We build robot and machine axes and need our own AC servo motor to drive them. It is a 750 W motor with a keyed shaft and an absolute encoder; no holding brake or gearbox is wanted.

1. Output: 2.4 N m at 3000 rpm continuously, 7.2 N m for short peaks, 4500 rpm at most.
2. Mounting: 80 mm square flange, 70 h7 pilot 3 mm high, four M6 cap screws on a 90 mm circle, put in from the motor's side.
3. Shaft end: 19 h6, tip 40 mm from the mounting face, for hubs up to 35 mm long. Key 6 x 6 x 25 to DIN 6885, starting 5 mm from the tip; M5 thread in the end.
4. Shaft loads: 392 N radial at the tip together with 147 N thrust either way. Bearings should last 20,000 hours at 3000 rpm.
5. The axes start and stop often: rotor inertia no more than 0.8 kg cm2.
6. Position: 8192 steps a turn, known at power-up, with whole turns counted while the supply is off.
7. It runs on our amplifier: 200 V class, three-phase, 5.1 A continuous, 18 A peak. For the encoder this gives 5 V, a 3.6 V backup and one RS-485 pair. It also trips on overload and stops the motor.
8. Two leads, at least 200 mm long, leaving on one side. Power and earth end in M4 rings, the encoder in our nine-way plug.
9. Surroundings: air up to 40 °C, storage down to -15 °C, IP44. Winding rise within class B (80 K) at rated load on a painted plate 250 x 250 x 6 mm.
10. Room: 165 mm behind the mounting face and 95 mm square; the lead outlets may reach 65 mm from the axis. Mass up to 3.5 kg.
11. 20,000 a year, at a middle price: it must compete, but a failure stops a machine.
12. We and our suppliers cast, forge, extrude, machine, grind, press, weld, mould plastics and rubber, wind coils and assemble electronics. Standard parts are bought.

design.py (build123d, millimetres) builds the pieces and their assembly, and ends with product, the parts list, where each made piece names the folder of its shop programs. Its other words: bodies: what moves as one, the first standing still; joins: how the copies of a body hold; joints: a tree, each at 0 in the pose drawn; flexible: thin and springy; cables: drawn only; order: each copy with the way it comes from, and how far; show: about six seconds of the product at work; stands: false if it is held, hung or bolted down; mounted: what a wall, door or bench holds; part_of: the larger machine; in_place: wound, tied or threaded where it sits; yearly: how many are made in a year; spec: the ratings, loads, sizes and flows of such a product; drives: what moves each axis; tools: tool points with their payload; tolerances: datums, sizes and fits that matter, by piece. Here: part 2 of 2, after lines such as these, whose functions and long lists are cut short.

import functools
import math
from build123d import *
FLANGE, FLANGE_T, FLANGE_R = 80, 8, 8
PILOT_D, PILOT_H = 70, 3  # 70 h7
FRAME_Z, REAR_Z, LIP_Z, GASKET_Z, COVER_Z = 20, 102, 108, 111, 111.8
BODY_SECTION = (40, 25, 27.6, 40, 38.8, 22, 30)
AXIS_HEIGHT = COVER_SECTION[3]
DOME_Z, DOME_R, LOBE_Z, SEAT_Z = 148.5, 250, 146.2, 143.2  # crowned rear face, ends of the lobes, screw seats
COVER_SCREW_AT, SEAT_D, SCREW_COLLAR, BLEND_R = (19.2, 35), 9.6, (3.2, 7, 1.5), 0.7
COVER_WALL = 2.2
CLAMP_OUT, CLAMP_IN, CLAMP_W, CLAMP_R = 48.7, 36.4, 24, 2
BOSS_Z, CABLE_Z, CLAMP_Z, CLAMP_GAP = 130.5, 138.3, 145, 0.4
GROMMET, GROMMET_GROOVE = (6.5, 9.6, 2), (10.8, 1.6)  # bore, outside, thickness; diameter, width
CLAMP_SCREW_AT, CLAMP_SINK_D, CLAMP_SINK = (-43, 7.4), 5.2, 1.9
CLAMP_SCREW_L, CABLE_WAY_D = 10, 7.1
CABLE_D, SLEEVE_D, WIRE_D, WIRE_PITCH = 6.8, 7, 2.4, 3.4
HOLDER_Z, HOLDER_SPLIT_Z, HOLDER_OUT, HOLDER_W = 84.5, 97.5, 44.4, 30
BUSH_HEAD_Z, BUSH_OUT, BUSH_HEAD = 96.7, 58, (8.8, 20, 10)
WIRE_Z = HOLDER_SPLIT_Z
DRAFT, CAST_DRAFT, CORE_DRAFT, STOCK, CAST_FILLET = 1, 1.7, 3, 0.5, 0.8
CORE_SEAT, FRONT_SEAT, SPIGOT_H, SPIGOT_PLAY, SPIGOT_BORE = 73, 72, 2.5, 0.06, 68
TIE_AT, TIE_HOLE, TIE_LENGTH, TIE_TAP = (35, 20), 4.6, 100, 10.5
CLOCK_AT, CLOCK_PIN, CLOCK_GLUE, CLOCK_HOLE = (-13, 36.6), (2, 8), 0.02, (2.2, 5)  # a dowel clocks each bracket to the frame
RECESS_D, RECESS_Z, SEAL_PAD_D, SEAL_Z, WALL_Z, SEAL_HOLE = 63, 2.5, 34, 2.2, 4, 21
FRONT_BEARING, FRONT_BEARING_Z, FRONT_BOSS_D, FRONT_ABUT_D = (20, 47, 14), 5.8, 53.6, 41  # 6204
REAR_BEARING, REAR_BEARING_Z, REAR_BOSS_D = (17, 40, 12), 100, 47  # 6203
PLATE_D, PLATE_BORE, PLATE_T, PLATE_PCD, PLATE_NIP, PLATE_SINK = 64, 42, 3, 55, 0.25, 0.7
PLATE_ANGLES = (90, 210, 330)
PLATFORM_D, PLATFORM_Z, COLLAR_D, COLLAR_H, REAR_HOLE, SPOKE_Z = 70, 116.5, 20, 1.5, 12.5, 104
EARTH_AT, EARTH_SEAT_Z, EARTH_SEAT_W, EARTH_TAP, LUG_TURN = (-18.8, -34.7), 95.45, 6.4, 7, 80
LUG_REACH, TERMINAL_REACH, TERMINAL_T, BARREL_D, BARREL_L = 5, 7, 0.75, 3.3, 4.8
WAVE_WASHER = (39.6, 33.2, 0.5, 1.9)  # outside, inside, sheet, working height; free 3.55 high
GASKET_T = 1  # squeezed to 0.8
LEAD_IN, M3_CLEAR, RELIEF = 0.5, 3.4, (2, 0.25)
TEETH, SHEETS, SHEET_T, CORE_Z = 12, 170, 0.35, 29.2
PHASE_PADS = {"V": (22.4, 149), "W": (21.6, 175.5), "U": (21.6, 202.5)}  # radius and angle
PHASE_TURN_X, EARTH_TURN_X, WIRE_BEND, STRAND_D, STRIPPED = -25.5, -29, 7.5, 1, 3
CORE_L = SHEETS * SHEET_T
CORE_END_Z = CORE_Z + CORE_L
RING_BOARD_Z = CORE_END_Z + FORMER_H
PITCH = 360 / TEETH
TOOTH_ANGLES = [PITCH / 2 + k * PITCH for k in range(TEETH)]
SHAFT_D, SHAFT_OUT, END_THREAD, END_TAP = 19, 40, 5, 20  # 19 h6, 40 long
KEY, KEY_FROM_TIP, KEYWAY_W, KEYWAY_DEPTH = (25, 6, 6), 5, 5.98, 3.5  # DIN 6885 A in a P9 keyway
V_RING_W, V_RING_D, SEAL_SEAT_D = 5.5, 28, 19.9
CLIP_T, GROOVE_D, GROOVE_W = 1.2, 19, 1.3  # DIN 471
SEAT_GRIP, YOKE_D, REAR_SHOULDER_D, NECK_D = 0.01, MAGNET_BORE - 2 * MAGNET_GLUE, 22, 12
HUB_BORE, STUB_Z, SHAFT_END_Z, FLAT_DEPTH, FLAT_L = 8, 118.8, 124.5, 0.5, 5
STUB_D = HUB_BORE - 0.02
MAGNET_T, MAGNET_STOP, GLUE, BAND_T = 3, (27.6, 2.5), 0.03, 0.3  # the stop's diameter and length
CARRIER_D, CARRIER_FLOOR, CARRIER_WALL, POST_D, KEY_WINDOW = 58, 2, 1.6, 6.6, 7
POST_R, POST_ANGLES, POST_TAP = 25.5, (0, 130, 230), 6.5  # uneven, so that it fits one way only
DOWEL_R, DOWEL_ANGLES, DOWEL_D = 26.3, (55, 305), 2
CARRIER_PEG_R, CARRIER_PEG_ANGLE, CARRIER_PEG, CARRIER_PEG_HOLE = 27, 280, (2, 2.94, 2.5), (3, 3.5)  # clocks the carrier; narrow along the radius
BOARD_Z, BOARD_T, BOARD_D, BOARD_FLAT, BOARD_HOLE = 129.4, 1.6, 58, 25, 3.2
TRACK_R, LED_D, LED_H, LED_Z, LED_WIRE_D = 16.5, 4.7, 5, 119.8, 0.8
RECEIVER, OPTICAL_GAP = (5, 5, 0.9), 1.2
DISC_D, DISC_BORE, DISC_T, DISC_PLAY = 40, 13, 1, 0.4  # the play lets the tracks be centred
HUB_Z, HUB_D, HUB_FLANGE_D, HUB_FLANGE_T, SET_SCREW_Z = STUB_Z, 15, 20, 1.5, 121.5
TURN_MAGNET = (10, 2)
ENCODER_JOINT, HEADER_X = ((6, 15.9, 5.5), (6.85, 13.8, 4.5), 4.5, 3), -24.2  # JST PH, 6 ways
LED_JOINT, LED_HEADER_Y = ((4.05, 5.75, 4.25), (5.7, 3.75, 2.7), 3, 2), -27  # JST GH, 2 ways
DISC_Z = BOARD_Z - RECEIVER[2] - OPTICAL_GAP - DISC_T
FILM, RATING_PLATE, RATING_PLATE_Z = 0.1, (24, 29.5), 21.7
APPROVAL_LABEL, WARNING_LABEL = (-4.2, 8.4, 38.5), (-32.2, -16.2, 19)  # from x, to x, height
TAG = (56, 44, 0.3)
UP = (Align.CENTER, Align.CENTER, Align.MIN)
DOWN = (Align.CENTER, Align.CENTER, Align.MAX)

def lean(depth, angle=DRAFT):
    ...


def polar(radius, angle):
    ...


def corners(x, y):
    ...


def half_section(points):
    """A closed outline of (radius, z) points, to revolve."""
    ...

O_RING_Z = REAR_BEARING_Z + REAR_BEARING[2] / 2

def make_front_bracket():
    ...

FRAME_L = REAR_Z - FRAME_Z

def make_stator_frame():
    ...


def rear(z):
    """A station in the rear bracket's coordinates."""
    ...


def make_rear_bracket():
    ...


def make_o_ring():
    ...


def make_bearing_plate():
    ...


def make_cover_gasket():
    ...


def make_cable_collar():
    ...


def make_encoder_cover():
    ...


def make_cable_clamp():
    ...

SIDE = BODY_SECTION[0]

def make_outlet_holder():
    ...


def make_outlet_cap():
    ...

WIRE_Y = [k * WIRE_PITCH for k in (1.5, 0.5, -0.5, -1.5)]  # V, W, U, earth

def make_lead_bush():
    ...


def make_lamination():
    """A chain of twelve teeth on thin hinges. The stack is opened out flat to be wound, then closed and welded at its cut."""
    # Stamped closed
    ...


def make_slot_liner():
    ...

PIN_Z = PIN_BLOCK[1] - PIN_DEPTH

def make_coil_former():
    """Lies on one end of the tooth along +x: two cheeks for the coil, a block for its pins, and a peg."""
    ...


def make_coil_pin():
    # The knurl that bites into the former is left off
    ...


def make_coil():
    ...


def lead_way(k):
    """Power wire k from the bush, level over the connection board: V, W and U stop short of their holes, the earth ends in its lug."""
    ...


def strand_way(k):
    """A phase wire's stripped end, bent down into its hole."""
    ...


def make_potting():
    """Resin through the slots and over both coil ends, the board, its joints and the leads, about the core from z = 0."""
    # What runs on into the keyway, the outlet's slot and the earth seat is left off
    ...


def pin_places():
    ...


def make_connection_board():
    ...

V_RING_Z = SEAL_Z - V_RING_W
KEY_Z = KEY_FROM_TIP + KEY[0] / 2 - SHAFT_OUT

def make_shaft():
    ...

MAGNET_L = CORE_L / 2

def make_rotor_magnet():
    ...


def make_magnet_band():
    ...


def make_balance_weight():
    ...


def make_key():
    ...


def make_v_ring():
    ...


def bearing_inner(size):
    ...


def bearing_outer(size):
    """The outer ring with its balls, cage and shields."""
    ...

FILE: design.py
def make_shaft_circlip():
    inner, lug, wide, hole, gap, band = GROOVE_D / 2, 4, 4, 2, 3.6, 2.6
    across = gap / 2 + wide / 2
    with BuildPart() as ring:
        with BuildSketch() as flat:
            with Locations((0, 0.2 * band)):
                Circle(inner + 0.8 * band)
            with Locations((-across, -0.6 * inner), (across, -0.6 * inner)):
                Rectangle(wide, inner + lug, align=(Align.CENTER, Align.MAX))
            Circle(inner + lug, mode=Mode.INTERSECT)
            Circle(inner, mode=Mode.SUBTRACT)
            Rectangle(gap, inner + 2 * lug, align=(Align.CENTER, Align.MAX), mode=Mode.SUBTRACT)
            fillet(flat.vertices(), 0.15 * band)
            down = math.sqrt((inner + lug - hole) ** 2 - across**2)
            with Locations((-across, -down), (across, -down)):
                Circle(hole / 2, mode=Mode.SUBTRACT)
        extrude(amount=CLIP_T)
    return ring.part


def make_wave_washer():
    outside, inside, sheet, high = WAVE_WASHER
    wave = (high - sheet) / 2
    rims = [Edge.make_spline([(*polar(d / 2, a), wave + wave * math.cos(math.radians(3 * a))) for a in range(0, 360, 10)], periodic=True) for d in (inside, outside)]
    with BuildPart() as washer:
        extrude(Face.make_surface_from_curves(*rims), amount=sheet, dir=(0, 0, 1))
    return washer.part


# ---------------------------------------------------------------- Encoder

POST_H = BOARD_Z - PLATFORM_Z


def make_encoder_carrier():
    out, rim, seat = CARRIER_D / 2, POST_H - 1, LED_Z - PLATFORM_Z
    bore, cup = COLLAR_D / 2 + 0.05, LED_D / 2 + 0.05
    with BuildPart() as carrier:
        revolve(half_section([(bore + 0.4, 0), (out, 0), (out - lean(rim), rim), (out - CARRIER_WALL, rim), (out - CARRIER_WALL - lean(rim), CARRIER_FLOOR),
                              (bore, CARRIER_FLOOR), (bore, 0.4)]), Axis.Z)
        with Locations(*[polar(POST_R, a) for a in POST_ANGLES]):
            Cone(POST_D / 2, POST_D / 2 - lean(POST_H), POST_H, align=UP)
            Cone(M3_CLEAR / 2 - 0.05, M3_CLEAR / 2 + lean(POST_H, 0.6), POST_H, align=UP, mode=Mode.SUBTRACT)
        with Locations(*[polar(DOWEL_R, a) for a in DOWEL_ANGLES]):  # dowels that set the receiver over the tracks
            Cone(1.9, 1.9 - lean(rim), rim - 0.5, align=UP)
            with Locations((0, 0, rim - 0.5)):
                Cylinder(DOWEL_D / 2 - 0.05, 1.5 + BOARD_T - 0.2, align=UP)
                with Locations((0, 0, 1.5 + BOARD_T - 0.2)):
                    Cone(DOWEL_D / 2 - 0.05, DOWEL_D / 2 - 0.4, 0.7, align=UP)
        with Locations((0, -TRACK_R)):  # cup for the LED
            Cone(cup + 1.4, cup + 1.25, seat + 3.5, align=UP)
            with Locations((0, 0, seat)):
                Cone(cup, cup + 0.05, 3.5, align=UP, mode=Mode.SUBTRACT)
        with BuildSketch(Plane.XY.offset(seat - 0.5)):  # slots for its wires, and the window for the hex key
            with Locations((0, -TRACK_R - 3), (0, -out + 1)):
                Rectangle(2.6, 4)
            with Locations((0, out)):
                Rectangle(KEY_WINDOW, 8)
        extrude(amount=POST_H, taper=-DRAFT, mode=Mode.SUBTRACT)
        with PolarLocations(CARRIER_PEG_R, 1, CARRIER_PEG_ANGLE):
            add(carrier_peg(*CARRIER_PEG))
    return carrier.part


def carrier_peg(thick, wide, high):
    with BuildPart() as peg:
        Cylinder(wide / 2, high, align=DOWN)
        chamfer(peg.edges().sort_by(Axis.Z)[0], 0.3)
        Box(thick, wide, high, align=DOWN, mode=Mode.INTERSECT)
    return peg.part


def hub_outlines():
    """(radius, z) of the disc hub: outside from its foot, bore from its top."""
    seat, c = DISC_Z - HUB_Z, 0.3
    top, spigot, pocket, bore = seat + DISC_T, (DISC_BORE - DISC_PLAY) / 2, TURN_MAGNET[0] / 2 + GLUE, HUB_BORE / 2
    floor = top - TURN_MAGNET[1]
    outside = [(HUB_D / 2 - c, 0), (HUB_D / 2, c), (HUB_D / 2, seat - HUB_FLANGE_T), (HUB_FLANGE_D / 2, seat - HUB_FLANGE_T), (HUB_FLANGE_D / 2, seat),
               (spigot, seat), (spigot, top - c), (spigot - c, top)]
    return outside, [(pocket + c, top), (pocket, top - c), (pocket, floor), (bore, floor), (bore, LEAD_IN), (bore + LEAD_IN, 0)]


def make_disc_hub():
    outside, inside = hub_outlines()
    with BuildPart() as hub:
        revolve(half_section(outside + inside), Axis.Z)
        with BuildSketch(Plane.ZX):  # M3
            with Locations((SET_SCREW_Z - HUB_Z, 0)):
                Circle(1.5)
        extrude(amount=HUB_D, mode=Mode.SUBTRACT)
    return hub.part


def washer(bore, outside, thick):
    with BuildPart() as ring:
        Cylinder(outside / 2, thick, align=UP)
        Cylinder(bore / 2, thick, align=UP, mode=Mode.SUBTRACT)
    return ring.part


def make_cable_grommet():
    return washer(*GROMMET)


def make_code_disc():
    return washer(DISC_BORE, DISC_D, DISC_T)


def make_turn_magnet():
    with BuildPart() as magnet:
        Cylinder(TURN_MAGNET[0] / 2, TURN_MAGNET[1], align=UP)
    return magnet.part


def make_encoder_led():
    with BuildPart() as led:
        Cylinder(LED_D / 2, LED_H, align=UP)
        fillet(led.edges().sort_by(Axis.Z)[-1], 1.5)
    return led.part


def block(size):
    with BuildPart() as part:
        Box(*size, align=UP)
    return part.part


def make_encoder_board():
    with BuildPart() as board:
        with BuildSketch():
            Circle(BOARD_D / 2)
            with Locations((-BOARD_FLAT, 0)):
                Rectangle(10, BOARD_D, align=(Align.MAX, Align.CENTER), mode=Mode.SUBTRACT)
            with Locations(*[polar(POST_R, a) for a in POST_ANGLES]):
                Circle(BOARD_HOLE / 2, mode=Mode.SUBTRACT)
            with Locations(*[polar(DOWEL_R, a) for a in DOWEL_ANGLES]):
                Circle(DOWEL_D / 2, mode=Mode.SUBTRACT)
        extrude(amount=BOARD_T)
    return board.part


def plug_body(joint, play=0):
    """The plug from the header's mouth, with the rib that keys it."""
    header, (length, width, high), depth, key = joint
    with BuildPart() as plug:
        with Locations((depth, 0, header[2] / 2)):
            Box(length, width + 2 * play, high + 2 * play, align=(Align.MAX, Align.CENTER, Align.CENTER))
            Box(length, key + 2 * play, header[2] / 2, align=(Align.MAX, Align.CENTER, Align.MIN))
    return plug.part


def header_body(joint):
    with BuildPart() as header:
        Box(*joint[0], align=(Align.MIN, Align.CENTER, Align.MIN))
        add(plug_body(joint, -0.015), mode=Mode.SUBTRACT)  # friction lock
    return header.part


LEAD_PLUG = (24, 14, 14)


def make_lead_plug():
    length, width, high = LEAD_PLUG
    with BuildPart() as plug:
        Box(length / 2, width, high, align=(Align.MIN, Align.CENTER, Align.CENTER))
        fillet(plug.edges().filter_by(Axis.X), 1)
        with BuildSketch(Plane.YZ.offset(length / 2)):  # nine contact towers
            with GridLocations(4.2, 4.2, 3, 3):
                Rectangle(3.6, 3.6)
                Circle(1, mode=Mode.SUBTRACT)
        extrude(amount=length / 2)
        with BuildSketch(Plane.XZ):  # latch
            Polygon((3, high / 2), (6, high / 2), (6, high / 2 + 1.2), (19, high / 2 + 1.2), (19, high / 2 + 2.4), (3, high / 2 + 2.4), align=None)
        extrude(amount=2, both=True)
        with BuildSketch(Plane.YZ):  # cable hood
            Circle(CABLE_D / 2 + 2)
        extrude(amount=-10)
    return plug.part


# ---------------------------------------------------------------- Screws, terminals and labels


def shank(d, length):
    c = 0.12 * d
    return [(0, -length), (d / 2 - c, -length), (d / 2, c - length), (d / 2, 0)]


def cap_screw(d, length, head, key):
    with BuildPart() as screw:
        revolve(half_section([*shank(d, length), (head / 2, 0), (head / 2, 0.9 * d), (head / 2 - 0.1 * d, d), (0, d)]), Axis.Z)
        with BuildSketch(Plane.XY.offset(d)):
            RegularPolygon(key / 2, 6, major_radius=False)
        extrude(amount=-0.55 * d, mode=Mode.SUBTRACT)
    return screw.part


def pan_screw(d, length, head, high):
    with BuildPart() as screw:
        Cylinder(head / 2, high, align=UP)
        fillet(screw.edges().sort_by(Axis.Z)[-1], 0.55 * high)
        with BuildSketch(Plane.XY.offset(high)):  # cross recess
            Rectangle(0.55 * head, 0.13 * head)
            Rectangle(0.13 * head, 0.55 * head)
        extrude(amount=-0.55 * high, mode=Mode.SUBTRACT)
        revolve(half_section([*shank(d, length), (0, 0)]), Axis.Z)
    return screw.part


def make_set_screw():
    with BuildPart() as screw:
        revolve(half_section([*shank(3, 4), (0, 0)]), Axis.Z)
        with BuildSketch():
            RegularPolygon(0.75, 6, major_radius=False)
        extrude(amount=-1.6, mode=Mode.SUBTRACT)
    return screw.part


WASHER_T, SPRING_WASHER_T, TOOTHED_WASHER_T = 0.5, 0.8, 0.4


def make_toothed_washer():
    with BuildPart() as ring:
        add(washer(3.2, 6, TOOTHED_WASHER_T))
        with PolarLocations(3, 9):
            Box(1.4, 0.5, TOOTHED_WASHER_T, align=UP, mode=Mode.SUBTRACT)
    return ring.part


def make_dowel():
    with BuildPart() as pin:
        Cylinder(CLOCK_PIN[0] / 2, CLOCK_PIN[1], align=UP)
        chamfer(pin.edges().filter_by(GeomType.CIRCLE), 0.3)
    return pin.part


def make_spring_washer():
    with BuildPart() as ring:
        add(washer(3.2, 6.2, SPRING_WASHER_T))
        with Locations(Location((3.1, 0, SPRING_WASHER_T / 2), (30, 0, 0))):
            Box(3.1, 0.26, 4 * SPRING_WASHER_T, mode=Mode.SUBTRACT)
    return ring.part


def ring_terminal(hole, ring, reach):
    """The wire leaves along +x."""
    with BuildPart() as terminal:
        with BuildSketch():
            Circle(ring / 2)
            Rectangle(reach, 0.85 * BARREL_D, align=(Align.MIN, Align.CENTER))
            Circle(hole / 2, mode=Mode.SUBTRACT)
        extrude(amount=TERMINAL_T)
        with BuildSketch(Plane.YZ.offset(reach - 0.8)):
            with Locations((0, BARREL_D / 2)):
                Circle(BARREL_D / 2)
                Circle(BARREL_D / 2 - TERMINAL_T + 0.05, mode=Mode.SUBTRACT)
        extrude(amount=BARREL_L)
    return terminal.part


def make_rating_plate():
    crown, brow, half = BODY_SECTION[3:6]
    radius = (half**2 + (crown - brow) ** 2) / (2 * (crown - brow))
    with BuildPart() as plate:
        with BuildSketch():
            with Locations((0, crown - radius)):
                Circle(radius + FILM)
                Circle(radius, mode=Mode.SUBTRACT)
            with Locations((0, crown)):
                Rectangle(RATING_PLATE[0], 4, mode=Mode.INTERSECT)
        extrude(amount=RATING_PLATE[1])
    return plate.part


def rear_label(start, end, high):
    with BuildPart() as label:
        with BuildSketch(Plane.XZ):
            with Locations((0, -DOME_R)):
                Circle(DOME_R + FILM)
                Circle(DOME_R, mode=Mode.SUBTRACT)
            with Locations((start, 0)):
                Rectangle(end - start, 10, align=(Align.MIN, Align.CENTER), mode=Mode.INTERSECT)
        extrude(amount=high / 2, both=True)
    return label.part


def make_caution_tag():
    with BuildPart() as tag:
        with BuildSketch():
            RectangleRounded(TAG[0], TAG[1], 3)
            Circle(2, mode=Mode.SUBTRACT)
        extrude(amount=TAG[2])
    return tag.part


# ---------------------------------------------------------------- Assembly

MOTOR = Location(Plane((0, 0, AXIS_HEIGHT), x_dir=(0, 1, 0), z_dir=(1, 0, 0)))
FLIP = Rot(180, 0, 0)


def at(z, x=0, y=0, turn=0):
    return MOTOR * Pos(x, y, z) * Rot(0, 0, turn)


def world(x, y, z):
    """A point of the motor in the product's frame."""
    return [z, x, y + AXIS_HEIGHT]


LUG_AT = at(EARTH_SEAT_Z + TOOTHED_WASHER_T, *EARTH_AT, LUG_TURN)
HEADER_AT, LED_HEADER_AT = at(BOARD_Z + BOARD_T, HEADER_X), at(BOARD_Z + BOARD_T, y=LED_HEADER_Y, turn=90)
WASHER_Z = SEAT_Z + SCREW_COLLAR[2]
LEAD_PLUG_AT = Pos(-37, 22, LEAD_PLUG[2] / 2) * Rot(0, 0, 62)
TERMINALS_AT = [Pos(34, -142 + 12 * k, 0) * Rot(0, 0, 180) for k in (1.5, 0.5, -0.5, -1.5)]
TAG_AT = Pos(1, -60, 0) * Rot(0, 0, 22)

if __name__ == "__main__":
    lamination, liner, former, coil, magnet, weight = make_lamination(), make_slot_liner(), make_coil_former(), make_coil(), make_rotor_magnet(), make_balance_weight()
    tie_screw, plate_screw = cap_screw(4, TIE_LENGTH, 7, 3), cap_screw(3, 20, 5.5, 2.5)
    cover_screw, board_screw, clamp_screw = pan_screw(3, 40, 5.6, 2.4), pan_screw(3, 20, 5.6, 2.4), pan_screw(2.2, CLAMP_SCREW_L, 4, 1.6)
    plain_washer, spring_washer, terminal = washer(3.2, 7, WASHER_T), make_spring_washer(), ring_terminal(4.3, 8, TERMINAL_REACH)
    coil_pin, dowel, screw_collar = make_coil_pin(), make_dowel(), washer(*SCREW_COLLAR)
    assembly = Compound(children=[
        at(0) * make_front_bracket(),  # Front bracket-1
        at(FRAME_Z) * make_stator_frame(),  # Stator frame-1
        at(REAR_Z) * make_rear_bracket(),  # Rear bracket-1
        *[at(GASKET_Z, x, y) * tie_screw for x, y in corners(*TIE_AT)],  # Tie screw, thread lock
        *[at(z - CLOCK_PIN[1] / 2, *CLOCK_AT) * dowel for z in (FRAME_Z, REAR_Z)],  # Bracket dowel
        *[at(CORE_Z + k * SHEET_T) * lamination for k in range(SHEETS)],  # Stator lamination
        *[at(CORE_Z + CORE_L / 2, turn=k * PITCH) * side * liner for side in (Location(), FLIP) for k in range(TEETH)],  # Slot liner
        *[end * Rot(0, 0, a) * former for end in (at(CORE_Z) * FLIP, at(CORE_END_Z)) for a in TOOTH_ANGLES],  # Coil former
        *[at(CORE_END_Z + PIN_Z, *place) * coil_pin for place in pin_places()],  # Coil pin
        *[at(CORE_Z, turn=a) * coil for a in TOOTH_ANGLES],  # Stator coil
        at(CORE_Z) * make_potting(),  # Stator potting-1
        at(RING_BOARD_Z) * make_connection_board(),  # Connection board-1
        at(HOLDER_SPLIT_Z) * FLIP * make_outlet_holder(),  # Outlet holder-1
        at(HOLDER_SPLIT_Z) * make_outlet_cap(),  # Outlet cap-1
        at(WIRE_Z) * make_lead_bush(),  # Lead bush-1
        at(EARTH_SEAT_Z, *EARTH_AT) * make_toothed_washer(),  # Toothed washer-1
        LUG_AT * ring_terminal(3.2, 5.7, LUG_REACH),  # Earth lug-1
        LUG_AT * Pos(0, 0, TERMINAL_T) * spring_washer,  # Spring washer-5
        LUG_AT * Pos(0, 0, TERMINAL_T + SPRING_WASHER_T) * pan_screw(3, 8, 5.6, 2.4),  # Earth screw-1
        at(0) * make_shaft(),  # Shaft-1
        *[at(CORE_Z + row * MAGNET_L) * magnet for row in (0, 1)],  # Rotor magnet
        at(CORE_Z) * make_magnet_band(),  # Magnet band-1
        at(CORE_Z - 2, turn=5) * weight,  # Balance weight-1
        at(CORE_END_Z, turn=192) * weight,  # Balance weight-2
        at(KEY_Z, y=SHAFT_D / 2 - KEYWAY_DEPTH) * Location(Plane.ZX) * make_key(),  # Key-1
        at(V_RING_Z) * make_v_ring(),  # V-ring-1
        at(FRONT_BEARING_Z - CLIP_T) * make_shaft_circlip(),  # Shaft circlip-1
        at(FRONT_BEARING_Z) * bearing_inner(FRONT_BEARING),  # Front bearing inner ring-1
        at(FRONT_BEARING_Z) * bearing_outer(FRONT_BEARING),  # Front bearing outer ring-1
        at(FRONT_BEARING_Z + FRONT_BEARING[2]) * make_bearing_plate(),  # Bearing plate-1
        *[at(RECESS_Z + PLATE_SINK, *polar(PLATE_PCD / 2, a)) * FLIP * plate_screw for a in PLATE_ANGLES],  # Plate screw, thread lock
        at(REAR_BEARING_Z) * bearing_inner(REAR_BEARING),  # Rear bearing inner ring-1
        at(REAR_BEARING_Z) * bearing_outer(REAR_BEARING),  # Rear bearing outer ring-1
        at(REAR_BEARING_Z + REAR_BEARING[2]) * make_wave_washer(),  # Wave washer-1
        at(O_RING_Z) * make_o_ring(),  # Bearing O-ring-1
        at(PLATFORM_Z) * make_encoder_carrier(),  # Encoder carrier-1
        at(LED_Z, y=-TRACK_R) * make_encoder_led(),  # Encoder LED-1
        at(HUB_Z) * make_disc_hub(),  # Disc hub-1
        at(SET_SCREW_Z, y=STUB_D / 2 - FLAT_DEPTH + 4) * Rot(-90, 0, 0) * make_set_screw(),  # Hub set screw, thread lock-1
        at(DISC_Z) * make_code_disc(),  # Code disc-1
        at(HUB_Z + hub_outlines()[1][2][1]) * make_turn_magnet(),  # Turn magnet-1
        at(BOARD_Z) * make_encoder_board(),  # Encoder board-1
        at(BOARD_Z - RECEIVER[2], y=-TRACK_R) * block(RECEIVER),  # Light receiver-1
        HEADER_AT * header_body(ENCODER_JOINT),  # Encoder header-1
        HEADER_AT * plug_body(ENCODER_JOINT),  # Encoder plug-1
        LED_HEADER_AT * header_body(LED_JOINT),  # LED header-1
        LED_HEADER_AT * plug_body(LED_JOINT),  # LED plug-1
        *[at(BOARD_Z + BOARD_T, *polar(POST_R, a)) * board_screw for a in POST_ANGLES],  # Board screw, thread lock
        at((GASKET_Z + COVER_Z - GASKET_T) / 2) * make_cover_gasket(),  # Cover gasket-1
        at(COVER_Z) * make_encoder_cover(),  # Encoder cover-1
        *[at(SEAT_Z, x, y) * screw_collar for x, y in corners(*COVER_SCREW_AT)],  # Screw collar
        *[at(WASHER_Z, x, y) * plain_washer for x, y in corners(*COVER_SCREW_AT)],  # Plain washer
        at(WASHER_Z + WASHER_T, *corners(*COVER_SCREW_AT)[0]) * spring_washer,  # Spring washer-1
        at(WASHER_Z + WASHER_T, *corners(*COVER_SCREW_AT)[1]) * spring_washer,  # Spring washer-2
        at(WASHER_Z + WASHER_T, *corners(*COVER_SCREW_AT)[2]) * spring_washer,  # Spring washer-3
        at(WASHER_Z + WASHER_T, *corners(*COVER_SCREW_AT)[3]) * spring_washer,  # Spring washer-4
        *[at(WASHER_Z + WASHER_T + SPRING_WASHER_T, x, y) * cover_screw for x, y in corners(*COVER_SCREW_AT)],  # Cover screw
        at(CABLE_Z, -CLAMP_IN - (GROMMET_GROOVE[1] + GROMMET[2]) / 2) * Rot(0, 90, 0) * make_cable_grommet(),  # Cable grommet-1
        at(CABLE_Z, CLAMP_SCREW_AT[0]) * make_cable_collar(),  # Cable collar-1
        at(CABLE_Z) * make_cable_clamp(),  # Cable clamp-1
        *[at(CLAMP_Z - CLAMP_SINK, CLAMP_SCREW_AT[0], k * CLAMP_SCREW_AT[1]) * clamp_screw for k in (1, -1)],  # Clamp screw
        at(RATING_PLATE_Z) * make_rating_plate(),  # Rating plate-1
        at(DOME_Z) * rear_label(*APPROVAL_LABEL),  # Approval label-1
        at(DOME_Z) * rear_label(*WARNING_LABEL),  # Warning label-1
        LEAD_PLUG_AT * make_lead_plug(),  # Encoder lead plug-1
        *[place * terminal for place in TERMINALS_AT],  # Lead terminal
        TAG_AT * make_caution_tag(),  # Caution tag-1
    ])


def run(points, first=None, last=None):
    """A cable's way on the housing, with its heading at each point."""
    ways = [Vector(*points[min(k + 1, len(points) - 1)]) - Vector(*points[max(k - 1, 0)]) for k in range(len(points))]
    ways[0], ways[-1] = Vector(first or ways[0]), Vector(last or ways[-1])
    return [["housing", list(p), list(w.normalized())] for p, w in zip(points, ways)]


def spot(place, x, y, z):
    return list((place * Pos(x, y, z)).position)


OUT = (0, -1, 0)
SLEEVE_WAY = run([(76, -64, 38), (57.5, -66, 31), (34, -68, 22), (9, -71, 13), (-10, -75, 6.5), (-31, -83, 3.8), (-47, -101, 3.5), (-47, -124, 3.5), (-30, -140, 3.5), (-8, -142, 3.5)], last=(1, 0, 0))


def following(way, stations):
    """A cable's points on a curve in the motor, run backward."""
    return [["housing", world(*(way @ t)), [-(way % t).Z, -(way % t).X, -(way % t).Y]] for t in sorted(stations, reverse=True)]


def power_wire(k):
    """Wire k of the power lead: from its end in the resin, through the bush and the sleeve, to its terminal."""
    across, up = ((-1, 1), (1, 1), (-1, -1), (1, -1))[k]
    way = lead_way(k)
    steps = round(way.length / 3)
    bush = ["housing", world(1 - BUSH_OUT, WIRE_Y[k], WIRE_Z), list(OUT)]
    sleeve = [["housing", list(Vector(p) + Vector(w).cross(Vector(0, 0, 1)).normalized() * across * WIRE_D / 2 + Vector(0, 0, up * WIRE_D / 2)), w] for _, p, w in SLEEVE_WAY]
    bend = ["housing", world(-BUSH_OUT - 2 * WIRE_D, WIRE_Y[k], WIRE_Z - 3 * WIRE_D), list(Vector(-1, -0.15, -0.1).normalized())]
    end = ["housing", spot(TERMINALS_AT[(3, 0, 2, 1)[k]], TERMINAL_REACH + BARREL_L - 0.8, 0, BARREL_D / 2), [1, 0, 0]]
    return [*following(way, [n / steps for n in range(steps + 1)]), bush, bend, *sleeve, end]


JACKET_END = (COVER_WALL + 3 - CLAMP_IN, 0, CABLE_Z)
ENCODER_WAY = [["housing", world(*JACKET_END), list(OUT)]] + run([
    world(-CLAMP_OUT, 0, CABLE_Z), (135, -61, 40.6), (127, -72, 40), (112, -80, 37.5), (88, -82, 32), (47, -81.5, 24), (12, -83, 17), (-7, -78, 14),
    (-23, -67, 11), (-36, -52, 8), (-46, -31, 5), (-48, -8, 5), spot(LEAD_PLUG_AT, -10, 0, 0)], OUT, (*polar(1, 62), 0))


def encoder_core(k):
    """From the plug to the jacket, by a loop that lets the cover come off while it is plugged in."""
    header, plug, depth, _ = ENCODER_JOINT
    x, y, z, lane = HEADER_X + depth - plug[0], 2 * (k - 2.5), BOARD_Z + BOARD_T + header[2] / 2, 0.9 * (k - 2.5)
    bend, high = 5 + lane, CABLE_Z + 1
    way = [((x, y, z), (-1, 0, 0)), ((x - bend, y - bend, z), (0, -1, 0)), ((x - bend, -11, z), (0, -1, 0)), ((-21, -21 - lane, z + 3), (1, 0, 0.3)),
           ((-9 + lane, -10, high), (0, 1, 0)), ((-19, lane, high), (-1, 0, 0)), ((JACKET_END[0], lane, CABLE_Z), (-1, 0, 0))]
    return [["housing", world(*p), list(Vector(w[2], w[0], w[1]).normalized())] for p, w in way]


def led_wire(k):
    """Out through the carrier's wall, and round the board's edge to the plug, with slack to pull it."""
    header, plug, depth, _ = LED_JOINT
    low, high, back, bend = LED_Z + 0.6, BOARD_Z + BOARD_T + header[2] / 2, LED_HEADER_Y + depth - plug[0], 5
    way = [(-TRACK_R - LED_D / 2, low, (0, 0, -1)), (back, low, (0, 0, -1)), (back - bend, low + bend, (1, 0, 0)), (back - bend, high - bend, (1, 0, 0)), (back, high, (0, 0, 1))]
    return [["housing", world(k * 0.5, y, z), list(heading)] for y, z, heading in way]


def copies(name, count):
    return [f"{name}-{k + 1}" for k in range(count)]


def put(names, way, travel):
    return {"put": [names] if isinstance(names, str) else names, "from": way, "travel": travel}


def thread(male, d, pitch, start, end):
    return {"male": male, "d": d, "pitch": pitch, "from": list(start), "to": list(end)}


def fit(d, z, size, **more):
    return {"at": [d / 2, 0, z], "size": size, **more}


def level(x, y, z, band=0.05):
    return {"at": [x, y, z], "place": band}


FRONT, BACK, TOP, BOTTOM, LEAD_SIDE = [-1, 0, 0], [1, 0, 0], [0, 0, 1], [0, 0, -1], [0, -1, 0]
SHEET_NAMES, COILS, LINERS, MAGNETS = copies("Stator lamination", SHEETS), copies("Stator coil", TEETH), copies("Slot liner", 2 * TEETH), copies("Rotor magnet", 2)
FORMERS, COIL_PINS = copies("Coil former", 2 * TEETH), copies("Coil pin", 2 * TEETH)
FRONT_FORMERS, REAR_FORMERS = FORMERS[:TEETH][::-1], FORMERS[TEETH:]  # in the order of the coils
BLACK, GLOSS = "#17181b paint", "#131417 plastic"

product = {
    "name": "AC servo motor, 750 W, with absolute encoder",
    "yearly": 20000,
    "part_of": "robot or machine axis",
    "stands": False,
    "mounted": ["Front bracket-1"],
    "pieces": {
        "Front bracket": {"folder": "front_bracket", "material": "aluminium A380", "finish": BLACK,
                          "threads": [thread(False, 4, 0.7, (*p, FRAME_Z), (*p, FRAME_Z - TIE_TAP)) for p in corners(*TIE_AT)]},
        "Stator frame": {"folder": "stator_frame", "material": "aluminium 6061-T6", "finish": "#6b675e paint"},
        "Rear bracket": {"folder": "rear_bracket", "material": "aluminium A380", "finish": BLACK},
        "Bearing plate": {"folder": "bearing_plate", "material": "structural steel S355", "finish": "zinc steel"},
        "Stator lamination": {"folder": "stator_lamination", "material": "electrical steel M270-35A", "finish": "steel"},
        "Slot liner": {"folder": "slot_liner", "material": "PET", "finish": "white plastic", "flexible": True},
        "Coil former": {"folder": "coil_former", "material": "PBT-GF30 V0", "finish": "#e6e0cc plastic"},
        "Connection board": {"folder": "connection_board", "material": "FR4", "finish": "green plastic"},
        "Outlet holder": {"folder": "outlet_holder", "material": "PBT-GF30 V0", "finish": GLOSS},
        "Outlet cap": {"folder": "outlet_cap", "material": "PBT-GF30 V0", "finish": GLOSS},
        "Lead bush": {"folder": "lead_bush", "material": "rubber NBR", "finish": "black rubber"},
        "Shaft": {"folder": "shaft", "material": "steel C45", "finish": "bright steel"},
        "Encoder carrier": {"folder": "encoder_carrier", "material": "PBT-GF30", "finish": "#e6e0cc plastic"},
        "Disc hub": {"folder": "disc_hub", "material": "brass C360", "finish": "brass"},
        "Encoder board": {"folder": "encoder_board", "material": "FR4", "finish": "green plastic"},
        "Cover gasket": {"folder": "cover_gasket", "material": "rubber NBR", "finish": "black rubber"},
        "Encoder cover": {"folder": "encoder_cover", "material": "PBT-GF30 V0", "finish": GLOSS},
        "Cable grommet": {"folder": "cable_grommet", "material": "rubber NBR", "finish": "black rubber"},
        "Cable clamp": {"folder": "cable_clamp", "material": "PBT-GF30 V0", "finish": GLOSS},
        # Coils, potting, band and putty: the material is bought, and is wound, poured or stuck in place by the maker
        "Stator coil": {"bought": "enamelled copper wire 0.9, 38 turns wound in layers on the tooth", "material": "copper", "finish": "copper", "grams": 31},
        "Coil pin": {"bought": "terminal pin 1 x 6 with a knurled foot, tinned brass", "material": "brass, tinned", "finish": "tin", "grams": 0.04},
        "Stator potting": {"bought": "filled epoxy potting resin, class B, poured round a mandrel", "material": "epoxy", "finish": "#5a4a32 plastic", "grams": 75},
        "Rotor magnet": {"bought": "neodymium ring magnet N40SH, radially oriented, 32 x 26 x 29.75, 8 poles", "material": "neodymium", "finish": "nickel", "grams": 60},
        "Magnet band": {"bought": "aramid roving with epoxy, wound 0.3 thick", "material": "aramid", "finish": "#c9a227 plastic", "grams": 2.2, "flexible": True},  # limp as it is wound, hard once cured
        "Balance weight": {"bought": "epoxy balancing putty", "material": "epoxy", "finish": "#3a5fa0 plastic", "grams": 0.1},
        "Front bearing inner ring": {"bought": "ball bearing 6204-2Z/C3, 20 x 47 x 14, polyurea grease", "material": "bearing steel 100Cr6", "finish": "bright steel"},
        "Front bearing outer ring": {"bought": "ball bearing 6204-2Z/C3, 20 x 47 x 14, polyurea grease", "material": "bearing steel 100Cr6", "finish": "bright steel"},
        "Rear bearing inner ring": {"bought": "ball bearing 6203-2Z/C3, 17 x 40 x 12, polyurea grease", "material": "bearing steel 100Cr6", "finish": "bright steel"},
        "Rear bearing outer ring": {"bought": "ball bearing 6203-2Z/C3, 17 x 40 x 12, polyurea grease", "material": "bearing steel 100Cr6", "finish": "bright steel"},

        "Wave washer": {"bought": "wave spring washer for bearing 6203, 39.6 x 33.2 x 0.5, 70 N", "material": "spring steel", "finish": "bright steel", "grams": 1.4, "flexible": True},
        "Bearing O-ring": {"bought": "ORING 39.5x1.5"},
        "Bracket dowel": {"bought": "ISO2338 2x8"},
        "Shaft circlip": {"bought": "shaft circlip DIN 471 20 x 1.2, groove 19 x 1.3", "material": "spring steel", "finish": "blackened spring steel", "grams": 1.3},
        "Key": {"bought": "parallel key DIN6885 A 6 x 6 x 25, steel C45", "material": "steel C45", "finish": "bright steel", "grams": 6.7},
        "V-ring": {"bought": "V-ring seal V-20A, NBR", "material": "rubber NBR", "finish": "black rubber", "grams": 1.4},
        # The disc is etched to order by a glass house, to suit the receiver
        "Code disc": {"bought": "glass encoder disc 40 x 13 x 1, three vernier chrome tracks of 256, 255 and 240 lines", "material": "glass", "finish": "clear", "grams": 2.8},
        "Light receiver": {"bought": "phased-array vernier photo receiver, three tracks with differential sine and cosine, LED light control, 3.3 V, clear QFN32 5 x 5, rated 125 C",
                           "material": "epoxy", "finish": "clear", "grams": 0.07},
        "Encoder LED": {"bought": "infrared LED 850 nm 20 mA with collimating lens, 4.7 can, on leads, rated 125 C", "material": "steel", "finish": "nickel", "grams": 0.3},
        "LED header": {"bought": "JST GH header SM02B-GHS-TB, 2 ways, 1 A, rated 105 C", "material": "PA6", "finish": "#efe9d8 plastic", "grams": 0.13},
        "LED plug": {"bought": "JST GH plug GHR-02V-S, 2 ways, 1 A, rated 105 C", "material": "PA6", "finish": "white plastic", "grams": 0.06},
        "Turn magnet": {"bought": "neodymium disc magnet 10 x 2, magnetised across", "material": "neodymium", "finish": "nickel", "grams": 1.2},
        "Encoder header": {"bought": "JST PH header S6B-PH-SM4-TB, 6 ways, 2 A, rated 105 C", "material": "PA6", "finish": "#efe9d8 plastic", "grams": 0.6},
        "Encoder plug": {"bought": "JST PH plug PHR-6, 6 ways, 2 A, rated 105 C", "material": "PA6", "finish": "white plastic", "grams": 0.4},
        "Encoder lead plug": {"bought": "nine-way keyed cable plug, 4.2 pitch, with hood", "material": "PA6", "finish": "white plastic", "grams": 8},
        "Cable collar": {"bought": "aluminium crimp collar for 6.8 cable, crimped to a hexagon 9.2 x 5", "material": "aluminium", "finish": "aluminium", "grams": 0.6},
        "Lead terminal": {"bought": "bare crimp ring terminal M4, 0.5-1.5 mm2", "material": "copper, tinned", "finish": "tin", "grams": 0.6},
        "Earth lug": {"bought": "bare crimp ring terminal M3, 0.5-1.5 mm2", "material": "copper, tinned", "finish": "tin", "grams": 0.4},
        # Tightened, in N m: tie screws 2.5, plate and earth screws 0.8, set screw 0.5, cover screws 0.3, board and clamp screws 0.2
        "Tie screw, thread lock": {"bought": "ISO4762 M4x100"},
        "Plate screw, thread lock": {"bought": "ISO4762 M3x20"},
        "Earth screw": {"bought": "ISO7045 M3x8"},
        "Board screw, thread lock": {"bought": "ISO7045 M3x20"},
        "Hub set screw, thread lock": {"bought": "ISO4026 M3x4"},
        "Cover screw": {"bought": "pan head screw JIS B 1111 M3 x 40, cross recess", "material": "steel", "finish": "nickel", "grams": 2.5,
                        "threads": [thread(True, 3, 0.5, (0, 0, 0), (0, 0, -40))]},
        "Clamp screw": {"bought": "thread-forming screw for plastics 2.2 x 10, pan head, cross recess", "material": "steel", "finish": "nickel", "grams": 0.35,
                        "threads": [thread(True, 2.2, -0.98, (0, 0, 0), (0, 0, -CLAMP_SCREW_L))]},
        "Screw collar": {"bought": "round spacer M3 x 1.5, bore 3.2, outside 7, nickel-plated brass", "material": "brass", "finish": "nickel", "grams": 0.39},
        "Toothed washer": {"bought": "toothed lock washer M3, DIN 6798 A, 3.2 x 6 x 0.4", "material": "zinc steel", "finish": "zinc steel", "grams": 0.05},
        "Plain washer": {"bought": "ISO7089 M3", "finish": "nickel"},
        "Spring washer": {"bought": "spring lock washer M3, DIN 127 B, 3.1 x 6.2 x 0.8", "material": "zinc steel", "finish": "zinc steel", "grams": 0.11},
        "Rating plate": {"bought": "self-adhesive polyester rating plate", "material": "PET", "finish": "#e4e7e9 plastic", "grams": 0.1},
        "Approval label": {"bought": "self-adhesive polyester label, silver", "material": "PET", "finish": "#c9cbc6 plastic", "grams": 0.07},
        "Warning label": {"bought": "self-adhesive polyester label, dark", "material": "PET", "finish": "#33383b plastic", "grams": 0.04},
        "Caution tag": {"bought": "card tag", "material": "card", "finish": "#ddd5bb paint", "grams": 0.6},
    },
    "bodies": {
        "housing": ["Front bracket-1"],
        "rotor": ["Shaft-1", *MAGNETS, "Magnet band-1", *copies("Balance weight", 2), "Key-1", "V-ring-1", "Shaft circlip-1", "Front bearing inner ring-1",
                  "Rear bearing inner ring-1", "Disc hub-1", "Hub set screw, thread lock-1", "Code disc-1", "Turn magnet-1"],
    },
    "joints": [{"name": "shaft", "type": "hinge", "on": "housing", "moves": "rotor", "at": world(0, 0, 0), "axis": FRONT}],
    "drives": [{"joint": "shaft", "by": ["Stator coil-1", "Rotor magnet-1"], "rated": 2.4, "peak": 7.2, "speed": 4500 * 6, "brake": False}],
    "tools": [{"on": "Shaft-1", "at": world(0, 0, -SHAFT_OUT), "payload_kg": 40}],
    "joins": [
        *[[a, b, "weld"] for a, b in zip(SHEET_NAMES, SHEET_NAMES[1:])],  # laser seams in the grooves
        *[[a, "Stator frame-1", "press"] for a in SHEET_NAMES[math.ceil(RELIEF[0] / SHEET_T):]],  # the frame is shrunk on; when it is hot, compound, key and resin hold the core
        *[[c, f, "tie"] for formers in (FRONT_FORMERS, REAR_FORMERS) for c, f in zip(COILS, formers)],
        *[join for k, pin in enumerate(COIL_PINS) for join in ([pin, REAR_FORMERS[k // 2], "press"], [COILS[k // 2], pin, "solder"], [pin, "Connection board-1", "solder"])],
        *[["Stator potting-1", c, "glue"] for c in (*FORMERS, "Stator frame-1", "Connection board-1")],
        ["Bracket dowel-1", "Front bracket-1", "glue"], ["Bracket dowel-2", "Rear bracket-1", "glue"],  # retaining compound
        # Bedded in silicone sealant, which also closes the cap's end against the rear bracket without bonding it
        ["Outlet holder-1", "Stator frame-1", "glue"], ["Outlet cap-1", "Stator frame-1", "glue"], ["Outlet cap-1", "Outlet holder-1", "glue"],
        *[[m, "Shaft-1", "glue"] for m in MAGNETS],  # neutral, addition-curing silicone adhesive, cured at 130 C in a centring fixture
        *[[w, m, "glue"] for w, m in zip(copies("Balance weight", 2), MAGNETS)],
        *[["Magnet band-1", m, "glue"] for m in MAGNETS],
        ["Front bearing inner ring-1", "Shaft-1", "press"], ["Rear bearing inner ring-1", "Shaft-1", "press"],
        ["Shaft circlip-1", "Shaft-1", "snap"], ["Key-1", "Shaft-1", "press"], ["V-ring-1", "Shaft-1", "press"],  # the V-ring is stretched on
        ["Code disc-1", "Disc hub-1", "glue"], ["Turn magnet-1", "Disc hub-1", "glue"], ["Encoder LED-1", "Encoder carrier-1", "glue"],
        ["Light receiver-1", "Encoder board-1", "solder"], ["LED header-1", "Encoder board-1", "solder"], ["LED plug-1", "LED header-1", "press"],  # its latch is left off
        ["Encoder header-1", "Encoder board-1", "solder"], ["Encoder plug-1", "Encoder header-1", "press"],  # a friction lock
        ["Rating plate-1", "Stator frame-1", "glue"], ["Approval label-1", "Encoder cover-1", "glue"], ["Warning label-1", "Encoder cover-1", "glue"],
    ],
    # Supply, all from the amplifier, which also holds the fuses, the overload trip, the stop circuit and the dynamic brake:
    #   U, V, W  200 V class, 5.1 A rated, 18 A peak: red, white and black wires of 0.75 mm2 -> connection board -> pins -> coils
    #   Earth    green wire of 0.75 mm2 -> lug and toothed washer on a milled, masked seat in the frame; machined faces and tie screws bond the brackets
    #   5 V      60 mA: encoder cable -> plug -> encoder board -> 3.3 V regulators -> controller, line driver, receiver -> LED by its plug and two wires
    #   3.6 V    backup cell, under 1 mA: encoder cable -> diode changeover -> turn counter
    #   Data     one RS-485 pair and the shield, in the encoder cable
    # All wires have cross-linked insulation, rated 125 C
    "cables": [
        *[{"d": WIRE_D, "finish": f"{colour} plastic", "through": power_wire(k)} for k, colour in enumerate(("white", "black", "red", "green"))],
        *[{"d": STRAND_D, "finish": "tin", "through": following(strand_way(k), (0, 0.5, 1))} for k in range(len(PHASE_PADS))],
        {"d": SLEEVE_D, "finish": "black plastic", "through": SLEEVE_WAY},  # a sleeve round the four wires
        {"d": CABLE_D, "finish": "black rubber", "through": ENCODER_WAY},
        *[{"d": 0.9, "finish": f"{colour} plastic", "through": encoder_core(k)} for k, colour in enumerate(("green", "white", "blue", "orange", "black", "red"))],
        *[{"d": LED_WIRE_D, "finish": f"{colour} plastic", "through": led_wire(k)} for k, colour in ((1, "red"), (-1, "black"))],
        {"d": 0.8, "finish": "white plastic", "through": run([spot(TAG_AT, 0, 0, TAG[2]), (5, -63, 7), (7, -68.5, 10)])},
    ],
    "order": [
        {"put": ["Stator frame-1"]},
        {"group": "stator", "steps": [
            {"put": SHEET_NAMES[:1]}, *[put(name, BACK, 5) for name in SHEET_NAMES[1:]],
            put(LINERS, BACK, 70), put(FRONT_FORMERS, FRONT, 15), put(REAR_FORMERS, BACK, 15), put(COIL_PINS, BACK, 10),
            {"put": COILS, "in_place": "wound"}]},  # with the core opened out flat; it is then closed on a mandrel and welded
        put("@stator", BACK, 90),
        # The wires are threaded through the bush and soldered into the board on the bench; both go in together, and the pins are soldered
        put("Outlet holder-1", BACK, 25), put(["Connection board-1", "Lead bush-1"], BACK, 20), put("Outlet cap-1", BACK, 12),
        put("Toothed washer-1", BACK, 12), put("Earth lug-1", BACK, 12), put("Spring washer-5", BACK, 12), put("Earth screw-1", BACK, 18),
        {"put": ["Stator potting-1"], "in_place": "poured"},  # after the surge test; it covers every live joint and anchors the four wires
        {"group": "rotor and flange", "steps": [
            {"put": ["Shaft-1"]},
            put(MAGNETS[1], FRONT, 135), put(MAGNETS[0], FRONT, 105),  # bonded against the stop, and magnetised afterwards
            {"put": ["Magnet band-1"], "in_place": "wound"},
            put("Balance weight-1", FRONT, 75), put("Balance weight-2", BACK, 40),
            put("Bearing plate-1", FRONT, 70),
            put(["Front bearing inner ring-1", "Front bearing outer ring-1"], FRONT, 65), put("Shaft circlip-1", FRONT, 50),
            put("Front bracket-1", FRONT, 70), put(copies("Plate screw, thread lock", 3), FRONT, 30), put("Bracket dowel-1", BACK, 10)]},
        put("@rotor and flange", FRONT, 115),
        put(["Rear bearing inner ring-1", "Rear bearing outer ring-1"], BACK, 30),  # larger than the stator's bore, so it comes after the rotor
        {"group": "rear end", "steps": [
            {"put": ["Rear bracket-1"]}, put("Bracket dowel-2", FRONT, 10), put("Wave washer-1", FRONT, 20), put("Bearing O-ring-1", FRONT, 12)]},
        put("@rear end", BACK, 30),
        put(copies("Tie screw, thread lock", 4), BACK, 105),
        put("Encoder carrier-1", BACK, 20), put("Encoder LED-1", BACK, 15),
        {"group": "hub", "steps": [{"put": ["Disc hub-1"]}, put("Turn magnet-1", BACK, 8)]},
        put("@hub", BACK, 18), put("Hub set screw, thread lock-1", TOP, 30),  # the hub is pressed home on the shaft's shoulder
        put("Code disc-1", BACK, 8),  # its tracks are centred within 0.005 under a camera while the shaft turns, and the glue is then cured by UV
        {"group": "board", "steps": [{"put": ["Encoder board-1"]}, put("Light receiver-1", FRONT, 8), put(["Encoder header-1", "LED header-1"], BACK, 8)]},
        put("@board", BACK, 15), put(copies("Board screw, thread lock", 3), BACK, 25), put("LED plug-1", BOTTOM, 8), put("Encoder plug-1", LEAD_SIDE, 10),
        # Cover, grommet and collar already hang on the cable
        put("Cover gasket-1", BACK, 35), put("Encoder cover-1", BACK, 40),
        put(copies("Screw collar", 4), BACK, 10), put(copies("Plain washer", 4), BACK, 10), put(copies("Spring washer", 4), BACK, 10), put(copies("Cover screw", 4), BACK, 45),
        put(["Cable grommet-1", "Cable collar-1"], BACK, 18), put("Cable clamp-1", BACK, 15), put(copies("Clamp screw", 2), BACK, 18),
        put("V-ring-1", FRONT, 48), put("Key-1", TOP, 12),
        put("Rating plate-1", TOP, 10), put(["Approval label-1", "Warning label-1"], BACK, 10),
        put(["Encoder lead plug-1", *copies("Lead terminal", 4), "Caution tag-1"], FRONT, 60),  # crimped and tied to the leads
    ],
    "tolerances": {
        "Front bracket": {"general": "ISO 2768-mK", "datums": [[0, FLANGE / 2 - 2, FRAME_Z], [(FRONT_SEAT - SPIGOT_PLAY) / 2, 0, FRAME_Z + 1]], "features": [
            fit(PILOT_D, -PILOT_H / 2, "h7", position=0.04), fit(FRONT_BEARING[1], FRONT_BEARING_Z + 6, "H7", position=0.02, ra=0.8), fit(FRONT_SEAT - SPIGOT_PLAY, FRAME_Z + 1, "h7"),
            level(FRONT_ABUT_D / 2 + 1, 0, FRONT_BEARING_Z), {"at": [*CLOCK_AT, FRAME_Z - 2], "size": "H7", "position": 0.08}]},
        "Stator frame": {"general": "ISO 2768-mK", "datums": [[0, SIDE - 1.5, 0], [CORE_SEAT / 2, 0, FRAME_L / 2]], "features": [
            fit(CORE_SEAT, FRAME_L / 2, "H6"), fit(FRONT_SEAT, SPIGOT_H, "H7", position=0.03), level(0, SIDE - 1.5, FRAME_L),
            *[{"at": [*CLOCK_AT, z], "size": "H11", "position": 0.08} for z in (2, FRAME_L - 2)]]},
        "Rear bracket": {"general": "ISO 2768-mK", "datums": [[0, SIDE - 1.5, 0], [(CORE_SEAT - SPIGOT_PLAY) / 2, 0, -1]], "features": [
            fit(CORE_SEAT - SPIGOT_PLAY, -1, "h7"), *[fit(REAR_BEARING[1], rear(O_RING_Z) + side, "H6", position=0.02, ra=0.8) for side in (-3, 3)],
            fit(REAR_HOLE, rear(PLATFORM_Z), "H10"), fit(COLLAR_D, rear(PLATFORM_Z) + 0.5, "h8", position=0.05), level(0, PLATFORM_D / 2 - 3, rear(PLATFORM_Z)), {"at": [*CLOCK_AT, 2], "size": "H7", "position": 0.08}]},
        "Shaft": {"general": "ISO 2768-mK", "datums": [[YOKE_D / 2 - 1.5, 0, FRONT_BEARING_Z + FRONT_BEARING[2]], [(FRONT_BEARING[0] + SEAT_GRIP) / 2, 0, FRONT_BEARING_Z + 6]], "features": [
            fit(SHAFT_D, KEY_Z, "h6", position=0.02), fit(FRONT_BEARING[0] + SEAT_GRIP, FRONT_BEARING_Z + 6, "js5", ra=0.4), fit(YOKE_D, CORE_Z + MAGNET_L / 2, "h7", position=0.02),
            fit(REAR_BEARING[0] + SEAT_GRIP, REAR_BEARING_Z + 6, "js5", position=0.02, ra=0.4), fit(NECK_D, PLATFORM_Z, "h10"), fit(STUB_D, SET_SCREW_Z, "h6", position=0.02),
            level(STUB_D / 2 + 1, 0, STUB_Z), level((GROOVE_D + SEAL_SEAT_D) / 4, 0, FRONT_BEARING_Z - GROOVE_W)]},
        "Disc hub": {"general": "ISO 2768-fH", "datums": [[HUB_BORE / 2 + 1, 0, 0], [HUB_BORE / 2, 0, 2]], "features": [
            fit(HUB_BORE, 2, "H7"), level(HUB_FLANGE_D / 2 - 1, 0, DISC_Z - HUB_Z, 0.03)]},
        "Encoder carrier": {"datums": [[0, COLLAR_D / 2 + 3, 0], [COLLAR_D / 2 + 0.05, 0, 1]], "features": [
            fit(COLLAR_D + 0.1, 1, [-0.07, 0.07]), level(POST_R + POST_D / 2 - 0.8, 0, POST_H, 0.1)]},
    },
    "show": [{"move": {"shaft": 90}, "seconds": 0.8}, {"move": {"shaft": -90}, "seconds": 1}, {"move": {"shaft": 1080}, "seconds": 3, "steady": True}, {"move": {"shaft": 720}, "seconds": 1.2}],
    "spec": {
        "grams": 3000, "volts": 200, "watts": 750, "ip": 44, "rpm": 3000,
        "mates": [["Front bracket-1", "PCD 90"], ["Shaft-1", "M5"]],
        "loads": [{"on": "Shaft-1", "newtons": 392, "way": [0, 0, -1], "at": world(0, 0, -SHAFT_OUT)}, {"on": "Shaft-1", "newtons": 147, "way": BACK, "at": world(0, 0, -SHAFT_OUT)},
                  {"joint": "shaft", "newton_metres": 7.2}],
    },
}
